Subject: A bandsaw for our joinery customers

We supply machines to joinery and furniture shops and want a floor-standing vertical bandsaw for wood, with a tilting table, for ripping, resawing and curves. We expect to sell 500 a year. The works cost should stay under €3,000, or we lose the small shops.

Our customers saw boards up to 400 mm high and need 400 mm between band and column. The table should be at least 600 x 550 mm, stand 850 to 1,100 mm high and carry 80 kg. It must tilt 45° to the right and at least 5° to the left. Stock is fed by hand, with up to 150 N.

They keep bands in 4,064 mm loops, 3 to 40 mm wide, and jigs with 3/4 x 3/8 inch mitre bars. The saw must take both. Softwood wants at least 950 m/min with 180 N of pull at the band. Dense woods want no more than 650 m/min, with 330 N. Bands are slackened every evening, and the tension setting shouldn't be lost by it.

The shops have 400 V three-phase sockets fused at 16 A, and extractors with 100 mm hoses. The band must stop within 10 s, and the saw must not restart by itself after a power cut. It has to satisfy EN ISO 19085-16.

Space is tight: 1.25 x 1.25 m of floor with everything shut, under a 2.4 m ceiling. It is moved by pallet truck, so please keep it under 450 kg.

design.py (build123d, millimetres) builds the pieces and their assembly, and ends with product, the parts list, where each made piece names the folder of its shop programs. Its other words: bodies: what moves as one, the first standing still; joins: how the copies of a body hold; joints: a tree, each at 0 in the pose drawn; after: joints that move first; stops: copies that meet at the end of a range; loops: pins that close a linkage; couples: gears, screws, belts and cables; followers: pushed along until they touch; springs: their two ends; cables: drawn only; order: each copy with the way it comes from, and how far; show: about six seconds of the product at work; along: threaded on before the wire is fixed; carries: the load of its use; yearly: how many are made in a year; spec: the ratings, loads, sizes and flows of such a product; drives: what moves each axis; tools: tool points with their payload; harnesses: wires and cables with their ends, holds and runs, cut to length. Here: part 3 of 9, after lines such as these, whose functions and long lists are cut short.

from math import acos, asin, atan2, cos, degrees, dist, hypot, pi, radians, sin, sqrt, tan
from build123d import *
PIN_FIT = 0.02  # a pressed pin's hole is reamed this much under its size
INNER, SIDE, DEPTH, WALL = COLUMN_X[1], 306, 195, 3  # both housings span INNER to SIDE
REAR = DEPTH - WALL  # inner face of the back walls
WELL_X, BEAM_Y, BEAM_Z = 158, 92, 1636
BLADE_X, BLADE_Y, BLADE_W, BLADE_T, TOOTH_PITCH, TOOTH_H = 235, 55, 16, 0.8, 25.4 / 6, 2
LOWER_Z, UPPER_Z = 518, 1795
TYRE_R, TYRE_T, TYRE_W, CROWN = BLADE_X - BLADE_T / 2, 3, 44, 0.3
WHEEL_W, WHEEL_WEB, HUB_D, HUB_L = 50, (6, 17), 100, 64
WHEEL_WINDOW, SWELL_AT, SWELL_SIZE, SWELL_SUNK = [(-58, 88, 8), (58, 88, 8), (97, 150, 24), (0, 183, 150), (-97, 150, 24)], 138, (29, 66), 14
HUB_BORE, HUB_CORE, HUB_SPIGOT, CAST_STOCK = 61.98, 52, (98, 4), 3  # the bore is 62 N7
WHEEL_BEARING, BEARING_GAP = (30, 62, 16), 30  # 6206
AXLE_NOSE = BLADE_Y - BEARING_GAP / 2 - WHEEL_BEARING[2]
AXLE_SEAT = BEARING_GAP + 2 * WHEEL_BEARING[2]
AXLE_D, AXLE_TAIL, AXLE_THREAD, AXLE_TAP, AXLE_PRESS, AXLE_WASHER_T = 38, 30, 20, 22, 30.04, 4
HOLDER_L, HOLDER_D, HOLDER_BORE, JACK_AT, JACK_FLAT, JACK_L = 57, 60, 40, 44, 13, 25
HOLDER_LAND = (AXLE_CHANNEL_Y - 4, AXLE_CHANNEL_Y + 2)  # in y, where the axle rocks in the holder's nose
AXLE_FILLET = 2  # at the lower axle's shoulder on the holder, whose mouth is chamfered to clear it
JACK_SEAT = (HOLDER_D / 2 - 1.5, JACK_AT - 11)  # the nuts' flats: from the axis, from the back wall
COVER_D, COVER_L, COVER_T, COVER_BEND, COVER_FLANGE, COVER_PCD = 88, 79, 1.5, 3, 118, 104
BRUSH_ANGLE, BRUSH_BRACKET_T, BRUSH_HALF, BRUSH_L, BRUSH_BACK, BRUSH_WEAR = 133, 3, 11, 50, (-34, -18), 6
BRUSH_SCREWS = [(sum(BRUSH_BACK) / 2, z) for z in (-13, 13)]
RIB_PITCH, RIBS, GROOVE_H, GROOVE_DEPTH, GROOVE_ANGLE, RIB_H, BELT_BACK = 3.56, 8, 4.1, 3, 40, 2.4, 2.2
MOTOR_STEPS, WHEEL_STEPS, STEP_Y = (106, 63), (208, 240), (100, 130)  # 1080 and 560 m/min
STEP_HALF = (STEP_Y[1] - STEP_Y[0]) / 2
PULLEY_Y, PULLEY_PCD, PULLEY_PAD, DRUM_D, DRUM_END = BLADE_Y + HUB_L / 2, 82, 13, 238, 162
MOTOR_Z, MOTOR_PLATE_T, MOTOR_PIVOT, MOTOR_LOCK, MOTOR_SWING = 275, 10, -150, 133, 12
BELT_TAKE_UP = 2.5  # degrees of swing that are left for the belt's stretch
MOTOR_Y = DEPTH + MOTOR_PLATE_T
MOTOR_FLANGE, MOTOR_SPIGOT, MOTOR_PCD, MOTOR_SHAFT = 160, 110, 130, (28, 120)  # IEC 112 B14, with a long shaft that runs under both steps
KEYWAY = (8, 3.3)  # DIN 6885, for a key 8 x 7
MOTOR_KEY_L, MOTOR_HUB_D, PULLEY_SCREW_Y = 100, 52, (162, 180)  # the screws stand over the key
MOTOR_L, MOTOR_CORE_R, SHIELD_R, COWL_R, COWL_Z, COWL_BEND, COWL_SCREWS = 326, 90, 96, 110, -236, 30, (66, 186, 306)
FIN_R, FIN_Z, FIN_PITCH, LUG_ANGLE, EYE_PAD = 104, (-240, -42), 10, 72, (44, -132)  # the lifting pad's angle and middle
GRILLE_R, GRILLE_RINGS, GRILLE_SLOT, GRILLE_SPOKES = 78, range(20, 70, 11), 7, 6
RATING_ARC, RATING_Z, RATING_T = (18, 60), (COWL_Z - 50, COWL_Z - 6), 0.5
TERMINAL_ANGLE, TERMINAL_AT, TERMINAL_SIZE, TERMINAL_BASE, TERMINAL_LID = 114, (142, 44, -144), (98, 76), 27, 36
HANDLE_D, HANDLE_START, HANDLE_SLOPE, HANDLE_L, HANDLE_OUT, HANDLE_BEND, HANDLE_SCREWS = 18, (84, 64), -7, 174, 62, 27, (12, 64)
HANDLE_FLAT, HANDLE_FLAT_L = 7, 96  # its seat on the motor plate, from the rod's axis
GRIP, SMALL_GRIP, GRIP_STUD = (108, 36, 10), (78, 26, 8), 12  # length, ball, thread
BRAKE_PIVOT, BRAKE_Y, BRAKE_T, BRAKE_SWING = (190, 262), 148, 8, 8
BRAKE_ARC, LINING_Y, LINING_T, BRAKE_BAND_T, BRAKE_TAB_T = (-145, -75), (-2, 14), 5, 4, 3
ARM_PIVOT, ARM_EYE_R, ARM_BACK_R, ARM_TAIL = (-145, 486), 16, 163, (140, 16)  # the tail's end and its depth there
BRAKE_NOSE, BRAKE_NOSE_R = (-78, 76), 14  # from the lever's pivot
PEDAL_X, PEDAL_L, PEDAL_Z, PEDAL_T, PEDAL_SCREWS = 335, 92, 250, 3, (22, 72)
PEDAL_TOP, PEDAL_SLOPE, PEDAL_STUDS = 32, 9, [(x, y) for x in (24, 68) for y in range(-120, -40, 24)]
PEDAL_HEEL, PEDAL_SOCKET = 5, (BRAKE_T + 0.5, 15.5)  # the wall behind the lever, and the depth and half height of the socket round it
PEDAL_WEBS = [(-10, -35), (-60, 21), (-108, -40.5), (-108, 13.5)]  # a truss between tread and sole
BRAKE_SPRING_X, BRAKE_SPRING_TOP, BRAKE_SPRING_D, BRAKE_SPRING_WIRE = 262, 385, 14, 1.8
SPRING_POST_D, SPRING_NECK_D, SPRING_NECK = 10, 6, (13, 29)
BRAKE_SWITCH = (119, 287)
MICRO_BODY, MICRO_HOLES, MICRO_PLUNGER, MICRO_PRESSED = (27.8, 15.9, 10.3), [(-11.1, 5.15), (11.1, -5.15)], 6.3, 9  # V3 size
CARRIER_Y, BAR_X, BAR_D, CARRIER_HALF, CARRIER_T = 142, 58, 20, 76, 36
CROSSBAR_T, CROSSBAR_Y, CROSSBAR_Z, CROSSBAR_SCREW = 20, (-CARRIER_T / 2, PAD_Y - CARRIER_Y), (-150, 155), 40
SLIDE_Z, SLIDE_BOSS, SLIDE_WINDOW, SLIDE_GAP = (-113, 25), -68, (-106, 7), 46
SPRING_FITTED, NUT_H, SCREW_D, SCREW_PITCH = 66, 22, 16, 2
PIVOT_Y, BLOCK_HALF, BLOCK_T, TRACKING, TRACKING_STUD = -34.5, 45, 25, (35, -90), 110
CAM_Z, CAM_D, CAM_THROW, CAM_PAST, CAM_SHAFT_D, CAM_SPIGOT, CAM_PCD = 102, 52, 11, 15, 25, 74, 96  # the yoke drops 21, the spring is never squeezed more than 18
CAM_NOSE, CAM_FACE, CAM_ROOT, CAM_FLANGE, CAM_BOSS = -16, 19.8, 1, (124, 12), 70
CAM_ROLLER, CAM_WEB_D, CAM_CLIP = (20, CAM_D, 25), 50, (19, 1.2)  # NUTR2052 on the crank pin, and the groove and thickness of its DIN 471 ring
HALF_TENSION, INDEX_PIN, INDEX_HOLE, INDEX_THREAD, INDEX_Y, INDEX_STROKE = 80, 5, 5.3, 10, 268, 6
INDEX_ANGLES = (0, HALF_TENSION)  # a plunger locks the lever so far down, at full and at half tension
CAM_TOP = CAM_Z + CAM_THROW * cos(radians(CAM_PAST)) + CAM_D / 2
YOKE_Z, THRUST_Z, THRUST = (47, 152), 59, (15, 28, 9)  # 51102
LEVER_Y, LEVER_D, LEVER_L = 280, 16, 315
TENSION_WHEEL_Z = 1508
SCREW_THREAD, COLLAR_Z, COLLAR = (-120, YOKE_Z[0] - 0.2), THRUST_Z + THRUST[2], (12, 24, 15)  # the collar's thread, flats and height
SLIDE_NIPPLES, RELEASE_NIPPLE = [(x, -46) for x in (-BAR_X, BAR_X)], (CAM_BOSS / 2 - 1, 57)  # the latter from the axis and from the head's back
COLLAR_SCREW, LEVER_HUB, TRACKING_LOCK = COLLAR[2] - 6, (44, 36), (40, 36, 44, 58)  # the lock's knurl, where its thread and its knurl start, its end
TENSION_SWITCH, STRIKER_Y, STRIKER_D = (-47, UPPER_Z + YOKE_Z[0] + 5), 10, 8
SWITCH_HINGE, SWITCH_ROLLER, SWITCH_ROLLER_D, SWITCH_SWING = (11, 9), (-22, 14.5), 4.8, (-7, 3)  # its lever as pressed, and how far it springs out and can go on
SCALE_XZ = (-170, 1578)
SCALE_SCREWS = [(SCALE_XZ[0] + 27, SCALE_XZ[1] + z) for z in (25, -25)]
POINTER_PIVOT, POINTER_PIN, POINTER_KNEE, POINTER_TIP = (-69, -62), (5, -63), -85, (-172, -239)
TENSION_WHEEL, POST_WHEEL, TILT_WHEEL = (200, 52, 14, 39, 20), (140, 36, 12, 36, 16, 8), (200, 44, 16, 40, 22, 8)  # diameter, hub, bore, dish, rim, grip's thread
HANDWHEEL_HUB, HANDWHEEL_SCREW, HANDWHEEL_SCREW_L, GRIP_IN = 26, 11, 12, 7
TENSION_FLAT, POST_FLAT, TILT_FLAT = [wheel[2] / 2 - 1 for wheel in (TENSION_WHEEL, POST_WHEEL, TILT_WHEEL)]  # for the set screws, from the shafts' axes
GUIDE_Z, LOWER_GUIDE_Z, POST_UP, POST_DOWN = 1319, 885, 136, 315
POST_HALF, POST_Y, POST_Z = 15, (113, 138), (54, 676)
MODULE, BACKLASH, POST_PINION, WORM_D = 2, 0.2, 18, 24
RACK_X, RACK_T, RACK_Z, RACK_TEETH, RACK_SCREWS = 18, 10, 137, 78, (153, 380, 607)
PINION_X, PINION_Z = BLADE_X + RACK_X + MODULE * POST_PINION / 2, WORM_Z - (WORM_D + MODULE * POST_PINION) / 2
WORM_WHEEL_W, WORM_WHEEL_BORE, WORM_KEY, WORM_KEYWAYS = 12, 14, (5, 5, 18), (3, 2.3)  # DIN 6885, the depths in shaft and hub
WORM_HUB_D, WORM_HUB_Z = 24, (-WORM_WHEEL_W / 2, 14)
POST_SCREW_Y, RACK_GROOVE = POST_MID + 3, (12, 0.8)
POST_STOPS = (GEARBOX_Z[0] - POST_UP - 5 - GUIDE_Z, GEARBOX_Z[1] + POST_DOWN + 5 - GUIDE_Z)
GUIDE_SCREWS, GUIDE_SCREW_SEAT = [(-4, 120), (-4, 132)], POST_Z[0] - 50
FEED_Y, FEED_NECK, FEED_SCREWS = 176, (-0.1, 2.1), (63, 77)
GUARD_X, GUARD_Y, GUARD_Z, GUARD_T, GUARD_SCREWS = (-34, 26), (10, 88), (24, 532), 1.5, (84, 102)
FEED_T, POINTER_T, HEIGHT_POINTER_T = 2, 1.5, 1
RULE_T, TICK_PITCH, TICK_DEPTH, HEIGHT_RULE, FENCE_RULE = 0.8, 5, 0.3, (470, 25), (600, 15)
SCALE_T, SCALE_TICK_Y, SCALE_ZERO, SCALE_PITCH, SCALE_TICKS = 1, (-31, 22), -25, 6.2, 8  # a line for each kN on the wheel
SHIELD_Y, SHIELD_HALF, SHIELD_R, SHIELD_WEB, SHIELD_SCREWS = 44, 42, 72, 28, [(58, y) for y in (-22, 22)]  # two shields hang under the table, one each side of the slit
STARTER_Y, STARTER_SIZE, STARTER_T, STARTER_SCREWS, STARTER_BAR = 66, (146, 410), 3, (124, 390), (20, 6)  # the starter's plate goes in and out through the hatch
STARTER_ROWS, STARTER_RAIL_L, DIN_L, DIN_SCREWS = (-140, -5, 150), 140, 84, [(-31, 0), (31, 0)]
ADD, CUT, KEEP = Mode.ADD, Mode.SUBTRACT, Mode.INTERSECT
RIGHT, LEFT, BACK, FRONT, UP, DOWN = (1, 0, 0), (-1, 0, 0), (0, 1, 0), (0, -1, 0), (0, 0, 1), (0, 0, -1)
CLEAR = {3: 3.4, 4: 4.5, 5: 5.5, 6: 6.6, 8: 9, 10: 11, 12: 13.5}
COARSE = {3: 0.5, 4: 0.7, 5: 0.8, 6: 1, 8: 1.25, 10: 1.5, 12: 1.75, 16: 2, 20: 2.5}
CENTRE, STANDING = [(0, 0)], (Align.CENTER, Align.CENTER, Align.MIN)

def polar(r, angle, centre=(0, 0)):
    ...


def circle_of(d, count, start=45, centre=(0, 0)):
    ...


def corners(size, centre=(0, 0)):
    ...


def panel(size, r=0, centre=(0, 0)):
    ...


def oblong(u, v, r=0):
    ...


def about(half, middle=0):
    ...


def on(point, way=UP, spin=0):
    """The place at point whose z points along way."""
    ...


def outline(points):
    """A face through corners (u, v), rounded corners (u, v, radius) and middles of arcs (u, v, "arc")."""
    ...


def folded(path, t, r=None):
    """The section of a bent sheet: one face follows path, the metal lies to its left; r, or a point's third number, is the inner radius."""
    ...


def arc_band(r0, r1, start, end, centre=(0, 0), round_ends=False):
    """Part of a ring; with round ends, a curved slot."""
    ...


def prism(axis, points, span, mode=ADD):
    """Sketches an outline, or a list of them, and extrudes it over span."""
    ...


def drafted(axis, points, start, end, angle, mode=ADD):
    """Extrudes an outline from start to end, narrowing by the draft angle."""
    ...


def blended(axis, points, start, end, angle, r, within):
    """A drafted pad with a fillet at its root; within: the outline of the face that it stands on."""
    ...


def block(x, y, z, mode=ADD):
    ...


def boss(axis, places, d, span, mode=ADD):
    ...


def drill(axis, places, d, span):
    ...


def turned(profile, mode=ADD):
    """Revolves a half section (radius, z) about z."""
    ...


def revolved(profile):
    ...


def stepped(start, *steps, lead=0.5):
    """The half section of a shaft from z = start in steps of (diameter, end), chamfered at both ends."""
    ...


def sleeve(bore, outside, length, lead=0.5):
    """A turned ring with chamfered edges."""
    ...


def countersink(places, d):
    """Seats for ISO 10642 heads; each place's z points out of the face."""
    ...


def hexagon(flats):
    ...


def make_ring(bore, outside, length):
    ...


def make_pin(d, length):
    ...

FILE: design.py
def make_starter_plate():  # it is fitted out and wired on the bench
    with BuildPart() as plate:
        prism("z", panel(STARTER_SIZE, 5), (-STARTER_T, 0))
        drill("z", corners(STARTER_SCREWS), CLEAR[6], (-STARTER_T, 0))
        drill("z", [(x, y) for x, _ in DIN_SCREWS for y in STARTER_ROWS], 4, (-STARTER_T, 0))
    return plate.part


# ---------------------------------------------------------------- wheels and band

def wheel_casting():
    """With stock on rim and hub, and a cored bore; it parts at the web's back."""
    r, half, hub, (back, front) = TYRE_R - TYRE_T + 2 + CAST_STOCK, WHEEL_W / 2, HUB_L / 2 + CAST_STOCK, WHEEL_WEB
    with BuildPart() as swell:
        with BuildSketch():
            add(outline([(0, -SWELL_SIZE[1]), (SWELL_SIZE[0], 0, "arc"), (0, SWELL_SIZE[1])]))
        revolve(axis=Axis.Y)
        split(bisect_by=Plane.XY.offset(SWELL_SUNK - 1))
        prism("z", panel((2 * SWELL_SIZE[0], 2 * SWELL_SIZE[1] - 10)), (SWELL_SUNK - 2, SWELL_SUNK))
        fillet([edge for face in swell.faces() for wire in face.inner_wires() for edge in wire.edges()], 4)
    with BuildPart() as casting:
        turned([(HUB_CORE / 2, -hub), (HUB_D / 2 + 1, -hub), (HUB_D / 2 + 3, back, 6), (209, back, 6), (211, -half, 3), (r, -half), (r + 1, back), (r, half),
                (221, half), (219, half - 3, 3), (208, half - 3, 3), (201, front, 8), (HUB_D / 2 + 1, front, 5), (HUB_D / 2, hub), (HUB_CORE / 2, hub)])
        with BuildSketch(Plane.XY.offset(front)):
            with PolarLocations(0, 3):
                add(outline(WHEEL_WINDOW))
        extrude(amount=back - front, taper=3, mode=CUT)
        fillet([e for e in casting.edges().filter_by_position(Axis.Z, front - 0.01, front + 0.01) if 80 < hypot((e @ 0.5).X, (e @ 0.5).Y) < 190], 4)
        with Locations(*[Rot(0, 0, a) * Pos(0, -SWELL_AT, front - SWELL_SUNK) for a in (0, 120, 240)]):
            add(swell.part)
    return casting.part


def wheel_cuts():
    """The turned faces: the rim and the bore as lines, the hub's ends and the grooves for DIN 472 rings as closed sections."""
    rim, half, seat, hub, bore, spigot = TYRE_R - TYRE_T, WHEEL_W / 2 + 1, TYRE_W / 2, HUB_L / 2, HUB_BORE / 2, HUB_SPIGOT[0] / 2 - 0.02
    outside = [(rim + 2, -half), (rim + 2, -seat), (rim, -seat), (rim, seat), (rim + 2, seat), (rim + 2, half)]
    inside = [(bore + 1, -hub), (bore, 1 - hub), (bore, hub - 1), (bore + 1, hub)]
    front = [(20, hub), (spigot, hub), (spigot + 4, hub - 4), (spigot + 4, hub + 5), (20, hub + 5)]
    back = [(20, -hub), (spigot - 0.5, -hub), (spigot, 0.5 - hub), (spigot, HUB_SPIGOT[1] + 1 - hub), (spigot + 6, HUB_SPIGOT[1] + 1 - hub), (spigot + 6, -hub - 5), (20, -hub - 5)]
    return outside, inside, [front, back], [oblong((bore - 1, 32.5), about(1.075, z)) for z in about(BEARING_GAP / 2 - 1.075)]


def make_wheel():
    """About z, its face toward +z."""
    outside, inside, ends, grooves = wheel_cuts()
    with BuildPart() as wheel:
        add(wheel_casting())
        for cut in ([*outside, (250, outside[-1][1]), (250, outside[0][1])], *ends, [*inside, (0, HUB_L / 2), (0, -HUB_L / 2)], *grooves):
            turned(cut, CUT)
        drill("z", circle_of(PULLEY_PCD, 4), 8, (-HUB_L / 2, 16 - HUB_L / 2))  # for the pulley
    return wheel.part


def make_tyre():
    with BuildPart() as tyre:
        turned([(TYRE_R - TYRE_T, -TYRE_W / 2), (TYRE_R - CROWN, -TYRE_W / 2), (TYRE_R, 0, "arc"), (TYRE_R - CROWN, TYRE_W / 2), (TYRE_R - TYRE_T, TYRE_W / 2)])
    return tyre.part


WHEEL_SPAN = UPPER_Z - LOWER_Z
BLADE_L = 2 * WHEEL_SPAN + 2 * pi * BLADE_X  # the stock band of 4064 fits with the wheel slide 17 higher


def make_blade():
    """From the lower axle, the teeth toward +z."""
    def along(s):
        back, s = divmod(s, BLADE_L / 2)
        place = Pos(BLADE_X, WHEEL_SPAN - s) if s < WHEEL_SPAN else Rot(0, 0, -degrees((s - WHEEL_SPAN) / BLADE_X)) * Pos(BLADE_X, 0)
        return Pos(0, WHEEL_SPAN) * Rot(0, 0, 180) * place if back else place
    count, edge = round(BLADE_L / TOOTH_PITCH), BLADE_W / 2
    with BuildPart() as gullet:
        prism("x", [(0, edge + 0.1), (TOOTH_PITCH - 0.3, edge - TOOTH_H), (TOOTH_PITCH - 0.3, edge + 0.1)], about(1))
    with BuildPart() as blade:
        with BuildSketch():
            with Locations((0, WHEEL_SPAN / 2)):
                SlotCenterToCenter(WHEEL_SPAN, 2 * BLADE_X + BLADE_T, rotation=90)
                SlotCenterToCenter(WHEEL_SPAN, 2 * BLADE_X - BLADE_T, rotation=90, mode=CUT)
        extrude(amount=edge, both=True)
        with Locations(*[along(0.1 + k * BLADE_L / count) for k in range(count)]):
            add(gullet.part, mode=CUT)
    return blade.part


LOWER_AXLE_END = DEPTH + HOLDER_L - AXLE_NOSE
AXLE_RELIEF, JACK_LAND, JACK_RUN_OUT = (LOWER_AXLE_END - 1, LOWER_AXLE_END + 3), about(6, DEPTH + JACK_AT - AXLE_NOSE), 6
UPPER_AXLE_SHANK = about(BLOCK_T / 2, CARRIER_Y + PIVOT_Y - AXLE_NOSE)


def make_lower_axle():
    """From its nose, +z to the rear."""
    shoulder = HOLDER_LAND[0] - AXLE_NOSE
    profile = stepped(0.5, (WHEEL_BEARING[0], AXLE_SEAT), (AXLE_D, shoulder), (AXLE_TAIL, AXLE_RELIEF[0]), (AXLE_THREAD - 3.6, AXLE_RELIEF[1]), (AXLE_THREAD, LOWER_AXLE_END + 18), lead=1.5)
    with BuildPart() as axle:
        turned([(*point, AXLE_FILLET) if point == (AXLE_TAIL / 2, shoulder) else point for point in profile])
        for axis in "xy":  # flats for the jack screws
            prism(axis, [oblong(about(10, u), (JACK_LAND[0] - JACK_RUN_OUT, JACK_LAND[1] + JACK_RUN_OUT), JACK_RUN_OUT) for u in about(JACK_FLAT + 10)], about(AXLE_D), CUT)
        drill("z", CENTRE, 8, (0, AXLE_TAP))
    return axle.part


def make_upper_axle():
    with BuildPart() as axle:
        turned(stepped(0.5, (WHEEL_BEARING[0], AXLE_SEAT), (AXLE_D, UPPER_AXLE_SHANK[0]), (AXLE_PRESS, UPPER_AXLE_SHANK[1]), lead=1.5))
        drill("z", CENTRE, 8, (0, AXLE_TAP))
        drill("x", [(0, sum(UPPER_AXLE_SHANK) / 2)], 12.2, about(20))
    return axle.part


def make_bearing_spacer():
    return sleeve(WHEEL_BEARING[0] + 0.2, AXLE_D, BEARING_GAP)


def make_axle_washer():
    return sleeve(8.5, AXLE_D, AXLE_WASHER_T)


def make_holder_washer():
    return make_ring(AXLE_THREAD + 0.5, HOLDER_D - 6, AXLE_WASHER_T)


def make_axle_holder():
    """It passes through both the channel and the back wall and is welded all round to each; +z to the rear, from the wall's outside."""
    nose, land = [y - DEPTH for y in HOLDER_LAND]
    bore, outside = AXLE_TAIL / 2 + 0.15, HOLDER_D / 2
    with BuildPart() as holder:
        turned([(bore, nose + AXLE_FILLET), (bore + AXLE_FILLET, nose), (outside, nose), (outside, HOLDER_L), (bore, HOLDER_L)])
        drill("z", CENTRE, HOLDER_BORE, (land, HOLDER_L))
        for axis in "xy":  # four jack screws align the wheel
            drill(axis, [(0, JACK_AT)], 10, about(HOLDER_D))
        with Locations((0, 0, JACK_SEAT[1])), PolarLocations(JACK_SEAT[0], 4):
            Box(4, 30, HOLDER_L, align=(Align.MIN, Align.CENTER, Align.MIN), mode=CUT)  # seats for their nuts
    return holder.part


def axle_cover_section():
    """From the inside of its end to the flange."""
    r, depth = COVER_D / 2 - COVER_T, COVER_L - COVER_T
    return folded([(COVER_FLANGE / 2, depth), (r, depth), (r, 0), (0, 0)], COVER_T, COVER_BEND)


def make_axle_cover():
    with BuildPart() as cover:
        turned(axle_cover_section())
        drill("z", circle_of(COVER_PCD, 2, 0), CLEAR[5], (0, COVER_L))
    return cover.part


def make_brush():
    """x points at the wheel's centre from the bristles' tips, z to the rear."""
    with BuildPart() as brush:
        prism("z", oblong(BRUSH_BACK, about(BRUSH_HALF), 2), about(BRUSH_L / 2))
        prism("z", [oblong((BRUSH_BACK[1], 0), about(2.5, y)) for y in (-6, 0, 6)], about(TYRE_W / 2 - 1))
        drill("y", BRUSH_SCREWS, CLEAR[5], about(BRUSH_HALF))
    return brush.part


def make_brush_bracket():
    """A strip from the back wall; in its slots the brush is set on as it wears."""
    y = (BRUSH_HALF, BRUSH_HALF + BRUSH_BRACKET_T)
    (heel, toe), front, rear = (BRUSH_BACK[0] - 2, BRUSH_BACK[1] + BRUSH_WEAR), -BRUSH_L / 2 - 3, REAR - BLADE_Y
    with BuildPart() as bracket:
        prism("y", [(heel, front, 3), (toe, front, 3), (toe, rear), (heel, rear)], y)
        prism("y", [panel((CLEAR[5] + BRUSH_WEAR, CLEAR[5]), 2.7, (x + BRUSH_WEAR / 2, z)) for x, z in BRUSH_SCREWS], y, CUT)
    return bracket.part


# ---------------------------------------------------------------- motor and belt

def ribbed(r, middle, depth=GROOVE_DEPTH):
    """The PK flanks along a step of radius r."""
    top, foot = [h * tan(radians(GROOVE_ANGLE / 2)) for h in (GROOVE_H, GROOVE_H - depth)]
    return [p for z in rib_places(middle) for p in ((r, z - top), (r - depth, z - foot), (r - depth, z + foot), (r, z + top))]


def rib_places(middle):
    return [middle + (k - (RIBS - 1) / 2) * RIB_PITCH for k in range(RIBS)]


def wheel_pulley_inside(pad):
    """As cast, from the drum's mouth to the middle hole; the screws' pad ends at z = pad."""
    end, drum, step = DRUM_END - PULLEY_Y + CAST_STOCK, DRUM_D / 2 - 10, WHEEL_STEPS[0] / 2 - 11
    return [(drum + 1, end), (drum - 1, 38, 5), (step + 1, 38, 5), (step, 6, 6), (60.5, 6, 4), (53 + (16 - pad) * 0.75, pad), (30, pad)]


def make_wheel_pulley():
    """From the wheel's hub, +z to the rear; the last step is the brake drum."""
    (r0, r1), (z0, z1) = [d / 2 for d in WHEEL_STEPS], [y - PULLEY_Y for y in STEP_Y]
    step, end, register, lip = (z0 + z1) / 2, DRUM_END - PULLEY_Y, HUB_SPIGOT[0] / 2, -HUB_SPIGOT[1]
    with BuildPart() as pulley:
        turned([(30, 0), (register, 0), (register, lip + 0.5), (register + 0.5, lip), (r0 - 1, lip), (r0, lip + 1), *ribbed(r0, z0), (r0, step), (r1, step), *ribbed(r1, z1), (r1, z1 + STEP_HALF),
                (DRUM_D / 2, z1 + STEP_HALF + 1), (DRUM_D / 2, end - 0.5), (DRUM_D / 2 - 0.5, end), (30, end)])
        turned([*wheel_pulley_inside(PULLEY_PAD), (30, end + CAST_STOCK)], CUT)
        drill("z", circle_of(PULLEY_PCD, 4), CLEAR[8], (0, PULLEY_PAD))
    return pulley.part

def make_motor_pulley():
    """From the middle of the fast step, +z to the rear; the hub butts on the shaft's shoulder."""
    (r0, r1), z1, hub = [d / 2 for d in MOTOR_STEPS], 2 * STEP_HALF, MOTOR_HUB_D / 2
    end, bore = MOTOR_Y - STEP_Y[0], MOTOR_SHAFT[0] / 2
    with BuildPart() as pulley:
        turned([(bore, -STEP_HALF - 1), (r0 - 1, -STEP_HALF - 1), (r0, -STEP_HALF), *ribbed(r0, 0), (r0, STEP_HALF), (r1, STEP_HALF), *ribbed(r1, z1), (r1, z1 + STEP_HALF + 1),
                (hub, z1 + STEP_HALF + 6), (hub, end - 1), (hub - 1, end), (bore + 0.3, end), (bore, end - 0.3)])
        block((0, bore + KEYWAY[1]), about(KEYWAY[0] / 2), (-STEP_HALF - 1, end), CUT)
        drill("x", [(0, y - STEP_Y[0]) for y in PULLEY_SCREW_Y], 8, (0, r1))
    return pulley.part


def make_belt():
    """From the lower axle, in the plane of the fast steps."""
    big, small, span = WHEEL_STEPS[0] / 2, MOTOR_STEPS[0] / 2, LOWER_Z - MOTOR_Z
    lean, half = degrees(asin((big - small) / span)), RIBS * RIB_PITCH / 2
    section = lambda r: outline([(r, -half), *ribbed(r, 0, RIB_H), (r, half), (r + BELT_BACK, half), (r + BELT_BACK, -half)])
    with BuildPart() as belt:
        for r, y, start, wrap in ((big, 0, -lean, 180 + 2 * lean), (small, -span, 180 + lean, 180 - 2 * lean)):
            with BuildSketch(Plane((0, y, 0), x_dir=(*polar(1, start), 0), z_dir=(*polar(1, start - 90), 0))) as cut:
                add(section(r))
            face = belt.pending_faces[0]
            revolve(axis=Axis((0, y, 0), UP), revolution_arc=wrap)
            extrude(face, amount=span * cos(radians(lean)), dir=(*polar(1, start - 90), 0))
    return belt.part


AT_TERMINAL_BOX = Rot(0, 0, TERMINAL_ANGLE) * on(TERMINAL_AT, RIGHT)
MOTOR_GLAND = AT_TERMINAL_BOX * on((TERMINAL_SIZE[0] / 2 + 4, 0, -TERMINAL_BASE / 2 - 2), RIGHT)


def motor_terminal_box():
    """Two pressed shells, from the middle of their joint; the lid slopes toward the gland."""
    (w, length), half = TERMINAL_SIZE, TERMINAL_SIZE[0] / 2
    with BuildPart() as lid:
        prism("y", [(-half, 0), (half, 0), (half - 1, 9), (28 - half, TERMINAL_LID), (5 - half, TERMINAL_LID)], about(length / 2))
        fillet([edge for edge in lid.edges() if edge.center().Z > 1], 7)
    with BuildPart() as box:
        drafted("z", panel(TERMINAL_SIZE, 12), 0, -TERMINAL_BASE, 8)
        fillet(box.edges().group_by(Axis.Z)[0], 6)
        add(lid.part)
        prism("z", panel((w + 9, length + 9), 10), about(2))
        prism("z", panel((44, 50), 8, (6, 0)), (-90, -1))
        boss("x", [(0, -TERMINAL_BASE / 2 - 2)], 18, (0, half + 4))
    return box.part


def motor_cowl():
    """With the grille in a raised disc, and its three screws."""
    face, pitch = -MOTOR_L - 3, 360 / GRILLE_SPOKES
    with BuildPart() as screw:
        turned([(0, -1), (5, -1), (5, 3.5, 2), (0, 3.5)])
        prism("z", [panel((5, 1)), panel((1, 5))], (1.5, 3.5), CUT)
    with BuildPart() as cowl:
        turned([(0, face), (GRILLE_R - 2, face), (GRILLE_R + 1, -MOTOR_L), (COWL_R, -MOTOR_L, COWL_BEND), (COWL_R, COWL_Z), (0, COWL_Z)])
        prism("z", [arc_band(r, r + GRILLE_SLOT, k * pitch + 330 / r, (k + 1) * pitch - 330 / r, round_ends=True) for r in GRILLE_RINGS for k in range(GRILLE_SPOKES)], (face, face + 14), CUT)
        drill("z", CENTRE, 8, (face, face + 14))
        with Locations(*[Rot(0, 0, a) * on((COWL_R, 0, COWL_Z - 14), RIGHT) for a in COWL_SCREWS]):
            add(screw.part)
    return cowl.part


def make_motor_case():
    """From the flange's seat, the shaft toward +z."""
    core, (rear, front), lugs = MOTOR_CORE_R, FIN_Z, range(LUG_ANGLE, 360, 90)
    cowl, terminal_box = motor_cowl(), motor_terminal_box()
    with BuildPart() as fin:
        prism("y", [(core - 2, rear), (FIN_R, rear + 4, 10), (FIN_R, front - 4, 10), (core - 2, front)], about(2.5))
        fillet([edge for edge in fin.edges() if abs(edge.center().Y) > 2 and edge.center().X > core - 1.9], 2)
    with BuildPart() as case:
        turned([(0, COWL_Z), (core, COWL_Z), (core, -30), (SHIELD_R, -27, 2), (SHIELD_R, -5, 3), (MOTOR_FLANGE / 2, -5), (MOTOR_FLANGE / 2, 0), (MOTOR_SPIGOT / 2, 0), (MOTOR_SPIGOT / 2, 3.5), (0, 3.5)])
        drill("z", CENTRE, MOTOR_SPIGOT - 20, (-4, 3.5))
        with Locations(*[Rot(0, 0, lug + a) for lug in lugs for a in range(15, 80, FIN_PITCH)]):
            add(fin.part)
        prism("z", [arc_band(core - 2, FIN_R - 5, lug - 6, lug + 6) for lug in lugs], (COWL_Z, -20))  # ribs for the tie bolts
        prism("z", [arc_band(core - 2, FIN_R + 1, lug - 7, lug + 7) for lug in lugs], (-26, -8))  # lugs of the end shield
        prism("z", arc_band(core - 2, FIN_R + 0.5, EYE_PAD[0], LUG_ANGLE - 2), about(11, EYE_PAD[1]))
        add([cowl, AT_TERMINAL_BOX * terminal_box])
        drill("z", CENTRE, MOTOR_SHAFT[0] + 2.1, (-200, 4))
        drill("z", circle_of(MOTOR_PCD, 4), 8, (-18, 0))
    return case.part


def make_rating_plate():
    with BuildPart() as plate:
        prism("z", arc_band(COWL_R, COWL_R + RATING_T, *RATING_ARC), RATING_Z)
    return plate.part


def make_motor_shaft():
    d, length = MOTOR_SHAFT
    with BuildPart() as shaft:
        turned(stepped(-199.9, (d + 2, 0), (d, length), lead=1))
        prism("y", panel((KEYWAY[0], MOTOR_KEY_L), 3.9, (0, length / 2)), (0, d / 2 + 3))  # key 8 x 7
    return shaft.part


def make_motor_plate():
    """From the motor's seat, +z to the front."""
    z = (0, MOTOR_PLATE_T)
    with BuildPart() as plate:
        prism("z", [(172, 68, 14), (-36, 108, 100), (-172, 14, 20), (-172, -26, 20), (-40, -112, 100), (142, -88, 14)], z)
        drill("z", CENTRE, MOTOR_SPIGOT + 0.04, z)
        drill("z", circle_of(MOTOR_PCD, 4), CLEAR[8], z)
        countersink([Pos(*p, MOTOR_PLATE_T) for p in circle_of(MOTOR_PCD, 4)], 8)
        drill("z", [(MOTOR_PIVOT, 0)], 12, z)
        prism("z", arc_band(*about(5.2, MOTOR_LOCK - MOTOR_PIVOT), -MOTOR_SWING, BELT_TAKE_UP, (MOTOR_PIVOT, 0), True), z, CUT)
        drill("z", [polar(s, HANDLE_SLOPE, HANDLE_START) for s in HANDLE_SCREWS], 6, z)
    return plate.part


def make_motor_handle():
    """Along x, then bent to +y."""
    with BuildPart() as handle:
        with BuildLine():
            FilletPolyline((0, 0), (HANDLE_L, 0), (HANDLE_L, HANDLE_OUT), radius=HANDLE_BEND)
        with BuildSketch(Plane.YZ):
            Circle(HANDLE_D / 2)
        sweep()
        prism("z", oblong((-HANDLE_D, HANDLE_FLAT_L + 8), (-2 * HANDLE_D, -HANDLE_FLAT), 8), about(HANDLE_D), CUT)
        drill("y", [(s, 0) for s in HANDLE_SCREWS], CLEAR[6], about(HANDLE_D))
        drill("y", [(HANDLE_L, 0)], 10, (HANDLE_OUT - GRIP_STUD - 3, HANDLE_OUT))
    return handle.part


def make_grip(length=GRIP[0], d=GRIP[1], thread=GRIP[2], reach=GRIP_STUD):
    """A waisted handle with a ball end, from its shoulder."""
    r, ball, pitch = d / 2, length - d / 2, COARSE[thread]
    neck = thread / 2 - 0.75 * pitch
    stud = [(0, -reach), (thread / 2 - 1, -reach), (thread / 2, 1 - reach), (thread / 2, -2 * pitch), (neck, -2 * pitch), (neck, 0)]
    with BuildPart() as grip:
        turned([*stud, (0.9 * r - 0.5, 0), (0.9 * r, 0.5), (0.9 * r, 0.14 * length), (0.72 * r, 0.42 * length, "arc"), polar(r, -18, (0, ball)), (*polar(r, 40, (0, ball)), "arc"), (0, length)])
    return grip.part


def make_small_grip():
    return make_grip(*SMALL_GRIP)


# ---------------------------------------------------------------- foot brake; lever and arm from their pivots

# The lever's nose lifts the tail of the arm: 200 N on the pedal press the lining on with 900 N, 36 N m, and the band stands in 3.5 s.
ARM_SOLE = BRAKE_PIVOT[1] + BRAKE_NOSE[1] + BRAKE_NOSE_R - ARM_PIVOT[1]
NOSE_LIFTED = Vector(BRAKE_NOSE).rotate(Axis.Z, -BRAKE_SWING) + BRAKE_PIVOT - ARM_PIVOT
ARM_SWING = degrees(atan2(NOSE_LIFTED.Y, NOSE_LIFTED.X) + asin((BRAKE_NOSE_R - ARM_SOLE) / NOSE_LIFTED.length))
DRUM_AT_REST = polar(dist((0, LOWER_Z), ARM_PIVOT), degrees(atan2(LOWER_Z - ARM_PIVOT[1], -ARM_PIVOT[0])) - ARM_SWING)  # the band's centre, pedal up
LINING_R = (DRUM_D / 2, DRUM_D / 2 + LINING_T)
BRAKE_TAB_Z = BRAKE_SWITCH[1] - MICRO_PRESSED - BRAKE_PIVOT[1]
BRAKE_TAB_X = (SIDE - 26 - BRAKE_PIVOT[0], SIDE - 6 - BRAKE_PIVOT[0])


def make_brake_lever():
    mid, end = PEDAL_Z - BRAKE_PIVOT[1], PEDAL_X + PEDAL_L - 10 - BRAKE_PIVOT[0]
    nose = [polar(BRAKE_NOSE_R, 45, BRAKE_NOSE), (*polar(BRAKE_NOSE_R, 135, BRAKE_NOSE), "arc"), polar(BRAKE_NOSE_R, 222, BRAKE_NOSE)]
    seat = [(BRAKE_TAB_X[1], mid + 15), (BRAKE_TAB_X[1], BRAKE_TAB_Z - BRAKE_TAB_T), (BRAKE_TAB_X[0], BRAKE_TAB_Z - BRAKE_TAB_T)]
    with BuildPart() as lever:
        prism("y", [(end, mid - 15), (end, mid + 15), *seat, (8, BRAKE_TAB_Z - BRAKE_TAB_T, 20), *nose, (-4, mid - 15, 30)], (0, BRAKE_T))
        drill("y", CENTRE, 12, (0, BRAKE_T))
        drill("y", [(PEDAL_X + s - BRAKE_PIVOT[0], mid) for s in PEDAL_SCREWS], 8, (0, BRAKE_T))
        drill("y", [(BRAKE_SPRING_X - BRAKE_PIVOT[0], mid)], 10.1, (0, BRAKE_T))
    return lever.part


BRAKE_HOOK = (SPRING_NECK_D + BRAKE_SPRING_WIRE) / 2  # from a post's axis to the middle of the wire
BRAKE_SPRING_Y, BRAKE_SPRING_Z = REAR - sum(SPRING_NECK) / 2, (PEDAL_Z - BRAKE_HOOK, BRAKE_SPRING_TOP + BRAKE_HOOK)


def make_brake_spring():  # its hooks go round the posts' necks
    length, r = BRAKE_SPRING_Z[1] - BRAKE_SPRING_Z[0], SPRING_NECK_D / 2
    with BuildPart() as spring:
        add(make_ring(BRAKE_SPRING_D - 2 * BRAKE_SPRING_WIRE, BRAKE_SPRING_D, length))
        prism("y", [oblong((-r, BRAKE_SPRING_D), about(r, z)) for z in (BRAKE_HOOK, length - BRAKE_HOOK)], about(BRAKE_SPRING_D), CUT)
    return spring.part


def make_brake_tab():  # presses the switch while the pedal is up
    with BuildPart() as tab:
        block(BRAKE_TAB_X, (BRAKE_SWITCH[0] - BRAKE_Y, BRAKE_T), (BRAKE_TAB_Z - BRAKE_TAB_T, BRAKE_TAB_Z))
    return tab.part


def make_brake_arm():  # it drops off the drum by its weight
    r, (heel, toe), end = LINING_R[1] + BRAKE_BAND_T, BRAKE_ARC, ARM_TAIL[0] - ARM_PIVOT[0]
    eye = [polar(ARM_EYE_R, 15), (*polar(ARM_EYE_R, 105), "arc"), polar(ARM_EYE_R, 195)]
    seat = [polar(r, toe - 2, DRUM_AT_REST), (*polar(r, (heel + toe) / 2, DRUM_AT_REST), "arc"), polar(r, heel + 2, DRUM_AT_REST)]
    with BuildPart() as arm:
        prism("y", [*eye, (*polar(ARM_BACK_R, -128, DRUM_AT_REST), "arc"), (DRUM_AT_REST[0], ARM_SOLE), (end, ARM_SOLE, 3), (end, ARM_SOLE + ARM_TAIL[1], 6), *seat,
                    polar(r + 4, heel, DRUM_AT_REST)], (0, BRAKE_T))
        drill("y", CENTRE, 12, (0, BRAKE_T))
    return arm.part


def make_brake_band():
    with BuildPart() as band:
        prism("y", arc_band(LINING_R[1], LINING_R[1] + BRAKE_BAND_T, *BRAKE_ARC, DRUM_AT_REST), LINING_Y)
    return band.part


def make_brake_lining():
    with BuildPart() as lining:
        prism("y", arc_band(*LINING_R, *BRAKE_ARC, DRUM_AT_REST), LINING_Y)
    return lining.part


AT_PEDAL_TOP = Pos(0, 0, PEDAL_TOP) * Rot(PEDAL_SLOPE, 0, 0)


def pedal_section(inset):
    """From the lever's rear face: tall behind, round-nosed in front."""
    rear, nose, top = PEDAL_HEEL - inset, -150 + inset, PEDAL_TOP - inset / cos(radians(PEDAL_SLOPE))
    return [(rear, -36 + inset, 8 - inset), (rear, top + rear * tan(radians(PEDAL_SLOPE)), 15 - inset), (nose, top + nose * tan(radians(PEDAL_SLOPE)), 25 - inset), (nose, -44 + inset, 25 - inset)]


def pedal_webs(t):
    """The outlines of the truss's webs, t thick."""
    webs = []
    for start, end in zip(PEDAL_WEBS, PEDAL_WEBS[1:]):
        slope = degrees(atan2(end[1] - start[1], end[0] - start[0]))
        webs.append([polar(t / 2, slope + side, point) for point, side in ((start, -90), (end, -90), (end, 90), (start, 90))])
    return webs


def make_pedal():
    (depth, half), length = PEDAL_SOCKET, (0, PEDAL_L)
    with BuildPart() as hollows:
        prism("x", pedal_section(PEDAL_T), length)
        for web in (*pedal_webs(PEDAL_T), oblong((-depth - PEDAL_T, -depth), about(2 * PEDAL_TOP)), oblong((-depth, PEDAL_HEEL), about(half + PEDAL_T))):
            prism("x", web, length, CUT)
        fillet(hollows.edges().filter_by(Axis.X), 1)
        prism("x", oblong((-depth, 0), about(half), 0.5), length)
    with BuildPart() as pedal:
        prism("x", pedal_section(0), length)
        add(hollows.part, mode=CUT)
        drill("y", [(s, 0) for s in PEDAL_SCREWS], CLEAR[8], (0, PEDAL_HEEL))
        with Locations(*[AT_PEDAL_TOP * Pos(*p) for p in PEDAL_STUDS]):
            Cylinder(4, 8, mode=CUT)
    return pedal.part


def make_pedal_cap():
    with BuildPart() as cap:
        drafted("x", pedal_section(0), 0, 3, 3)
        fillet(cap.edges().group_by(Axis.X)[-1], 1.5)
        drafted("x", pedal_section(PEDAL_T - 0.04), 0, -8, 0.6)
        drafted("x", pedal_section(PEDAL_T + 1.6), -8, 0, 1, CUT)
        fillet(cap.edges(Select.LAST).filter_by_position(Axis.X, -0.01, 0.01), 1)
        for gap in (*pedal_webs(PEDAL_T + 2), oblong((-PEDAL_SOCKET[0] - 3 * PEDAL_T, PEDAL_HEEL), about(2 * PEDAL_TOP))):  # its skirt clears the webs
            drafted("x", gap, 0, -8, -1, CUT)
    return cap.part


def make_pedal_stud():
    with BuildPart() as stud:
        turned([(0, -6), (4, -6), (4, 0), (8, 0), (5, 2.8, "arc"), (0, 4)])
    return stud.part


# ---------------------------------------------------------------- upper wheel carrier

BARS = [(x, 0) for x in about(BAR_X)]
NUT_TOP = SLIDE_WINDOW[1] - SPRING_FITTED
NUT_FACE, NUT_NIPPLE = -CARRIER_T / 2 - 1, (0, NUT_TOP - NUT_H + 5)


def make_crossbar():
    with BuildPart() as bar:
        block(about(CARRIER_HALF + 4), CROSSBAR_Y, (0, CROSSBAR_T))
        drill("z", BARS + CENTRE, BAR_D, (0, CROSSBAR_T))
        drill("y", [(x, CROSSBAR_T / 2) for x in about(CROSSBAR_SCREW)], 10, (CROSSBAR_Y[1] - 22, CROSSBAR_Y[1]))
        drill("y", [(x, CROSSBAR_T / 2) for x, _ in BARS], 6, (CROSSBAR_Y[0], 0))
    return bar.part


def make_slide_bar():
    return make_pin(BAR_D - 0.04, CROSSBAR_Z[1] + CROSSBAR_T - CROSSBAR_Z[0])


def wheel_slide_casting():
    """With stock in the window and between the ears; it parts on y = 0."""
    edge = [(side * x, z, r) for side in (1, -1) for x, z, r in ((BLOCK_HALF + 1, SLIDE_Z[0], 4), (BLOCK_HALF + 1, SLIDE_BOSS, 2), (CARRIER_HALF, SLIDE_BOSS, 4), (CARRIER_HALF, SLIDE_Z[1], 4))[::side]]
    window, half = oblong(about(SLIDE_GAP / 2 - 2), (SLIDE_WINDOW[0] + 2, SLIDE_WINDOW[1] - 2), 4), CARRIER_T / 2
    with BuildPart() as ears:
        blended("y", [oblong(about(10.5, x), (-22, SLIDE_Z[1] - 0.5), 2) for x in about(BLOCK_HALF + 8.5)], -half, PIVOT_Y - 13, 1, 3, edge)
        prism("x", [(-half, -22), (-half, SLIDE_Z[1] - 0.5), (PIVOT_Y - 13, 13, 8), (PIVOT_Y - 13, -13, 8)], about(CARRIER_HALF), KEEP)
    with BuildPart() as casting:
        for end in about(half):
            drafted("y", edge, 0, end, 1)
        for end in about(half):
            drafted("y", window, 0, end, -1.5, CUT)
        add(ears.part)
    return casting.part


def make_wheel_slide():
    y = about(CARRIER_T / 2)
    with BuildPart() as slide:
        add(wheel_slide_casting())
        block(about(BLOCK_HALF + 0.1), (PIVOT_Y - 14, y[0]), about(30), CUT)
        prism("y", oblong(about(SLIDE_GAP / 2), SLIDE_WINDOW, 4.2), y, CUT)
        drill("z", BARS, BAR_D, SLIDE_Z)
        drill("z", CENTRE, SCREW_D + 1, SLIDE_Z)
        drill("x", [(PIVOT_Y, 0)], 12 - PIN_FIT, about(CARRIER_HALF))
        drill("y", [TRACKING], 10, y)
        drill("y", SLIDE_NIPPLES, 6, (y[0], 0))
        drill("y", [POINTER_PIVOT], 4, (y[0], y[0] + 7))
    return slide.part


def make_axle_block():
    y = about(BLOCK_T / 2, PIVOT_Y)
    with BuildPart() as tilting:
        prism("y", [(-BLOCK_HALF, 25, 6), (-BLOCK_HALF, -25, 6), (8, -32, 10), (22, TRACKING[1] - 12, 6), (BLOCK_HALF, TRACKING[1] - 12, 6), (BLOCK_HALF, 25, 6)], y)
        drill("y", CENTRE, 30, y)
        drill("x", [(PIVOT_Y, 0)], 12.05, about(BLOCK_HALF))
    return tilting.part


def make_tracking_lock():
    d, tapped, knurled, end = TRACKING_LOCK
    with BuildPart() as lock:
        turned(stepped(0, (16, knurled), (d, end), lead=1))
        drill("z", CENTRE, 10, (0, end))
        drill("z", CENTRE, 10.5, (0, tapped))
    return lock.part


def make_tension_nut():
    with BuildPart() as nut:
        prism("y", oblong(about(SLIDE_GAP / 2 - 0.1), (NUT_TOP - NUT_H, NUT_TOP), 3), about(-NUT_FACE))
        drill("z", CENTRE, SCREW_D, (NUT_TOP - NUT_H, NUT_TOP))
        drill("y", [POINTER_PIN], 4 - PIN_FIT, (NUT_FACE, NUT_FACE + 7))
        drill("y", [NUT_NIPPLE], 6, (NUT_FACE, 0))
    return nut.part


def make_tension_screw():
    seat, (thread, _, high) = TENSION_WHEEL_Z - UPPER_Z, COLLAR
    with BuildPart() as screw:
        turned(stepped(seat - 28, (13.96, seat), (SCREW_D, SCREW_THREAD[1]), (THRUST[0] - 0.02, COLLAR_Z), (thread - 2.6, COLLAR_Z + 3), (thread, COLLAR_Z + high + 1), lead=1))
        block((TENSION_FLAT, SCREW_D / 2), about(SCREW_D / 2), (seat - 28, seat - 2), CUT)
    return screw.part


def make_screw_collar():  # locked by a set screw
    thread, flats, high = COLLAR
    with BuildPart() as collar:
        prism("z", hexagon(flats), (0, high))
        drill("z", CENTRE, thread, (0, high))
        drill("y", [(0, COLLAR_SCREW)], 6, (-flats, 0))
    return collar.part


# The striker rises past the switch's roller and presses it aside, so a yoke that a broken band throws up meets only the crossbar.
STRIKER = (TENSION_SWITCH[0] - SWITCH_ROLLER[1] - (SWITCH_ROLLER_D + STRIKER_D) / 2, TENSION_SWITCH[1] - SWITCH_ROLLER[0] - UPPER_Z)


def make_lift_yoke():
    """Hangs on the crank's roller and carries the tension screw."""
    y, floor = about(CARRIER_T / 2), CAM_TOP - CAM_D - 0.4
    wide = CAM_D / 2 + CAM_THROW + 1
    with BuildPart() as yoke:
        prism("y", [(side * x, z, r) for side in (1, -1) for x, z, r in ((CARRIER_HALF, YOKE_Z[0], 2), (CARRIER_HALF, floor, 2), (wide + 7, floor, 8.5), (wide + 7, YOKE_Z[1], 6))[::side]], y)
        prism("y", oblong(about(wide), (THRUST_Z, CAM_TOP), 8.5), y, CUT)
        drill("z", BARS, BAR_D, YOKE_Z)
        drill("z", CENTRE, THRUST[0] + 0.05, (YOKE_Z[0], THRUST_Z))
        drill("y", [STRIKER], STRIKER_D - PIN_FIT, (STRIKER_Y, y[1]))
    return yoke.part


CRANK_PIN = polar(CAM_THROW, -90 - CAM_PAST)
CRANK_PIN_D, CRANK_GROOVE = CAM_ROLLER[0] - 0.02, (-CAM_ROLLER[2] / 2 - CAM_CLIP[1] - 0.1, -CAM_ROLLER[2] / 2)


def make_release_shaft():
    """A crank; +z to the rear, from the middle of the roller on its pin."""
    end, web = LEVER_Y - CARRIER_Y, CAM_ROLLER[2] / 2
    r, tail = (CAM_SHAFT_D - 0.05) / 2, end + LEVER_HUB[1] / 2
    crank = revolved(stepped(CAM_NOSE, (CRANK_PIN_D, CRANK_GROOVE[0]), (CAM_CLIP[0], CRANK_GROOVE[1]), (CRANK_PIN_D, web), (CAM_WEB_D, tail + 1)))
    with BuildPart() as shaft:
        turned([(0, CAM_NOSE), (CAM_D, CAM_NOSE), (CAM_D, CAM_FACE), (r, CAM_FACE, CAM_ROOT), (r, tail - 1), (r - 1, tail), (0, tail)])
        add(Pos(*CRANK_PIN) * crank, mode=KEEP)
        drill("x", [(0, end)], LEVER_D, about(CAM_SHAFT_D))
        drill("z", CENTRE, 8, (end, tail))
    return shaft.part


def make_crank_clip():
    """DIN 471 20 x 1.2."""
    groove, t = CAM_CLIP
    with BuildPart() as clip:
        prism("z", arc_band(groove / 2, 13.5, -80, 260), (0, t))
        drill("z", [polar(11.7, a) for a in (-70, 250)], 2, (0, t))
    return clip.part


INDEX_SEAT, INDEX_HEAD = CAM_BOSS / 2, 12


def make_index_body():  # z from the release shaft's axis
    with BuildPart() as body:
        turned(stepped(LEVER_HUB[0] / 2 + 1, (INDEX_THREAD, INDEX_SEAT + 1)))
        prism("z", hexagon(12), (INDEX_SEAT, INDEX_SEAT + INDEX_HEAD))
        drill("z", CENTRE, INDEX_PIN, (0, INDEX_SEAT + INDEX_HEAD))
    return body.part


def make_index_pin():  # sprung into the lever's hub
    top = INDEX_SEAT + INDEX_HEAD
    with BuildPart() as pin:
        turned(stepped(LEVER_HUB[0] / 2 + 1 - INDEX_STROKE, (INDEX_PIN - 0.05, top), (12, top + 9), (21, top + 17)))
    return pin.part


HUB_SEAT, HUB_ROOM = LEVER_Y - LEVER_HUB[1] / 2 - 0.2 - DEPTH, LEVER_HUB[0] + 2


def make_release_bearing():
    """+z to the rear, from the head's back; the lever swings through under it, between the two ends of a half ring."""
    nose, end = CARRIER_Y + 20 - DEPTH, LEVER_Y + LEVER_D / 2 - DEPTH
    with BuildPart() as bearing:
        turned(stepped(nose, (CAM_SPIGOT, 0), CAM_FLANGE, (CAM_BOSS, end), lead=1))
        turned([(0, nose), (CAM_SHAFT_D / 2 + CAM_ROOT, nose), (CAM_SHAFT_D / 2, nose + CAM_ROOT), (CAM_SHAFT_D / 2, end), (0, end)], CUT)
        drill("z", circle_of(CAM_PCD, 4), CLEAR[8], (0, CAM_FLANGE[1]))
        drill("z", CENTRE, HUB_ROOM, (HUB_SEAT, end))
        block(about(CAM_BOSS), (-CAM_BOSS, LEVER_D / 2), (HUB_SEAT, end), CUT)
        block(about(CAM_BOSS / 2), (-CAM_BOSS / 2, -RELEASE_NIPPLE[0]), (RELEASE_NIPPLE[1] - 7, end), CUT)  # seat of the grease nipple
        drill("y", [(0, RELEASE_NIPPLE[1])], 6, (-CAM_BOSS / 2, 0))
        drill("y", [(0, INDEX_Y - DEPTH)], INDEX_THREAD, (LEVER_D / 2, CAM_BOSS / 2))
    return bearing.part


def make_lever_hub():
    r, half = [size / 2 for size in LEVER_HUB]
    with BuildPart() as hub:
        turned(stepped(-half, (2 * r, half), lead=1))
        drill("z", CENTRE, CAM_SHAFT_D, about(half))
        drill("x", CENTRE, LEVER_D, about(r))
        with Locations(*[Rot(0, 0, 90 - angle) * on((0, 0, INDEX_Y - LEVER_Y), RIGHT) for angle in INDEX_ANGLES]):
            Cylinder(INDEX_HOLE / 2, r, align=STANDING, mode=CUT)
    return hub.part


def make_release_lever():
    """Along z from the shaft's axis; it passes right through hub and shaft."""
    with BuildPart() as lever:
        turned(stepped(-LEVER_HUB[0] / 2, (LEVER_D, LEVER_L), lead=1))
        drill("z", CENTRE, GRIP[2], (LEVER_L - GRIP_STUD - 4, LEVER_L))
    return lever.part


def make_tension_pointer():
    """It turns on the wheel slide and its weight holds its finger up against a pin in the nut, so it swings by the spring's squeeze alone; a longer band only lifts it along the scale's lines."""
    face, front, (x, z), (pin, level), tip = NUT_FACE - 0.2, BEAM_Y - 4 - CARRIER_Y, POINTER_PIVOT, POINTER_PIN, POINTER_TIP
    finger = [(x + 8, level - 7, 4), (pin + 6, level - 7, 1), (pin + 6, level - 2, 1), (pin - 10, level - 2, 4), (x - 8, z + 8, 7)]
    with BuildPart() as pointer:
        prism("x", folded([(front, tip[1]), (front, POINTER_KNEE), (face, POINTER_KNEE), (face, z + 8)], POINTER_T), (tip[0] - 1, pin + 6))
        prism("y", [*finger, (x - 8, -102, 20), (-138, -204, 6), (tip[0] - 1, tip[1] + 1), tip, (-114, -216, 10), (x + 8, -106, 20)], (front - 2, face), KEEP)
        drill("y", [POINTER_PIVOT], 5.1, (face - 2, face))
    return pointer.part


def make_tension_scale():
    with BuildPart() as scale_plate:
        prism("z", panel((68, 64), 2), (0, SCALE_T))
        prism("z", [oblong(about(0.2, SCALE_ZERO + k * SCALE_PITCH), SCALE_TICK_Y) for k in range(SCALE_TICKS)], (SCALE_T - TICK_DEPTH, SCALE_T), CUT)
        drill("z", [(x - SCALE_XZ[0], z - SCALE_XZ[1]) for x, z in SCALE_SCREWS], CLEAR[4], (0, SCALE_T))
    return scale_plate.part


def handwheel_casting(d, hub, bore, dish, rim, grip=0):
    """Dished, with three spokes and stock on the hub's face; it parts on the rim's middle."""
    r, seat = (d - rim) / 2, max(grip + 1, rim / 2)
    opening = [polar(hub / 2 + 3, 60), polar(r - rim / 2 - 2, 10), polar((r - rim / 2 - 2) * 1.1, 44), polar((r - rim / 2 - 2) * 1.1, 76), polar(r - rim / 2 - 2, 110)]
    with BuildPart() as wheel:
        turned([(0, -2), (hub / 2, -2, 1), (hub / 2 + 0.5, HANDWHEEL_HUB - 6, 3), (r, dish - 3.5), (r, dish + 3.5), (hub / 2, HANDWHEEL_HUB + 2), (0, HANDWHEEL_HUB + 2)])
        with BuildSketch():
            with PolarLocations(0, 3):
                add(outline([(*p, size * d) for p, size in zip(opening, (0.12, 0.04, 0.25, 0.25, 0.04))]))
        extrude(amount=dish + rim, mode=CUT)
        if grip:
            with Locations((r - GRIP_IN, 0, dish - 4)):
                Cone(seat + 0.5, seat, rim / 2 + 5, align=(Align.CENTER, Align.CENTER, Align.MIN))
        with Locations((0, 0, dish)):
            Torus(r, rim / 2, rotation=(180, 0, 60))
    return wheel.part


def make_handwheel(d, hub, bore, dish, rim, grip=0):
    """+z away from the machine, from the hub's face."""
    with BuildPart() as wheel:
        add(handwheel_casting(d, hub, bore, dish, rim, grip))
        split(bisect_by=Plane.XY)
        if grip:
            with Locations(((d - rim) / 2 - GRIP_IN, 0, dish)):
                Cylinder(grip / 2, 2 * rim, rotation=(0, 0, 90), mode=CUT)
        drill("z", CENTRE, bore, (0, dish))
        drill("x", [(0, HANDWHEEL_SCREW)], 6, (0, hub / 2 + 1))
    return wheel.part


def grip_place(wheel):
    d, _, _, dish, rim, _ = wheel
    return Pos((d - rim) / 2 - GRIP_IN, 0, dish + rim / 2 + 1)


def make_tension_handwheel():
    return make_handwheel(*TENSION_WHEEL)


def make_post_handwheel():
    return make_handwheel(*POST_WHEEL)


def make_tilt_handwheel():
    return make_handwheel(*TILT_WHEEL)


# ---------------------------------------------------------------- guide post and guides

CIRCULAR_PITCH = pi * MODULE
PINION_PHASE = 90 - (GUIDE_Z + RACK_Z - PINION_Z) / CIRCULAR_PITCH * 360 / POST_PINION
AT_WORM_KEY = Pos(WORM_WHEEL_BORE / 2 - WORM_KEYWAYS[0], 0, sum(WORM_HUB_Z) / 2)


def rack_gap(middle, pitch_line, module=MODULE):
    """The corners of one tooth gap of a rack or worm: (across, along)."""
    half = lambda height: pi * module / 4 + BACKLASH / 2 + height * tan(radians(20))
    return [(pitch_line + h, middle + side * half(h)) for side in (-1, 1) for h in (module, -1.25 * module)[::-side]]


def make_guide_post():
    with BuildPart() as post:
        prism("z", oblong(about(POST_HALF), POST_Y, 1), POST_Z)
        drill("y", [(0, z) for z in RACK_SCREWS + GUARD_SCREWS], 5, (POST_Y[0], POST_Y[0] + 13))
        drill("x", [(POST_SCREW_Y, z) for z in POST_STOPS + FEED_SCREWS], 6, (POST_HALF - 11, POST_HALF))
        drill("z", GUIDE_SCREWS, 6, (POST_Z[0], POST_Z[0] + 14))
    return post.part


def make_rack():
    y, top = (POST_Y[0] - RACK_T, POST_Y[0]), RACK_Z + RACK_TEETH * CIRCULAR_PITCH
    teeth = [p for k in range(RACK_TEETH + 1) for p in rack_gap(RACK_Z + k * CIRCULAR_PITCH, RACK_X)][2:-2]
    with BuildPart() as rack:
        prism("y", [(-POST_HALF, RACK_Z), (teeth[0][0], RACK_Z), *teeth, (teeth[0][0], top), (-POST_HALF, top)], y)
        block(about(RACK_GROOVE[0] / 2), (y[0], y[0] + RACK_GROOVE[1]), (RACK_Z, top), CUT)
        drill("y", [(0, z) for z in RACK_SCREWS], CLEAR[5], y)
        countersink([on((0, y[0] + RACK_GROOVE[1], z), FRONT) for z in RACK_SCREWS], 5)
    return rack.part
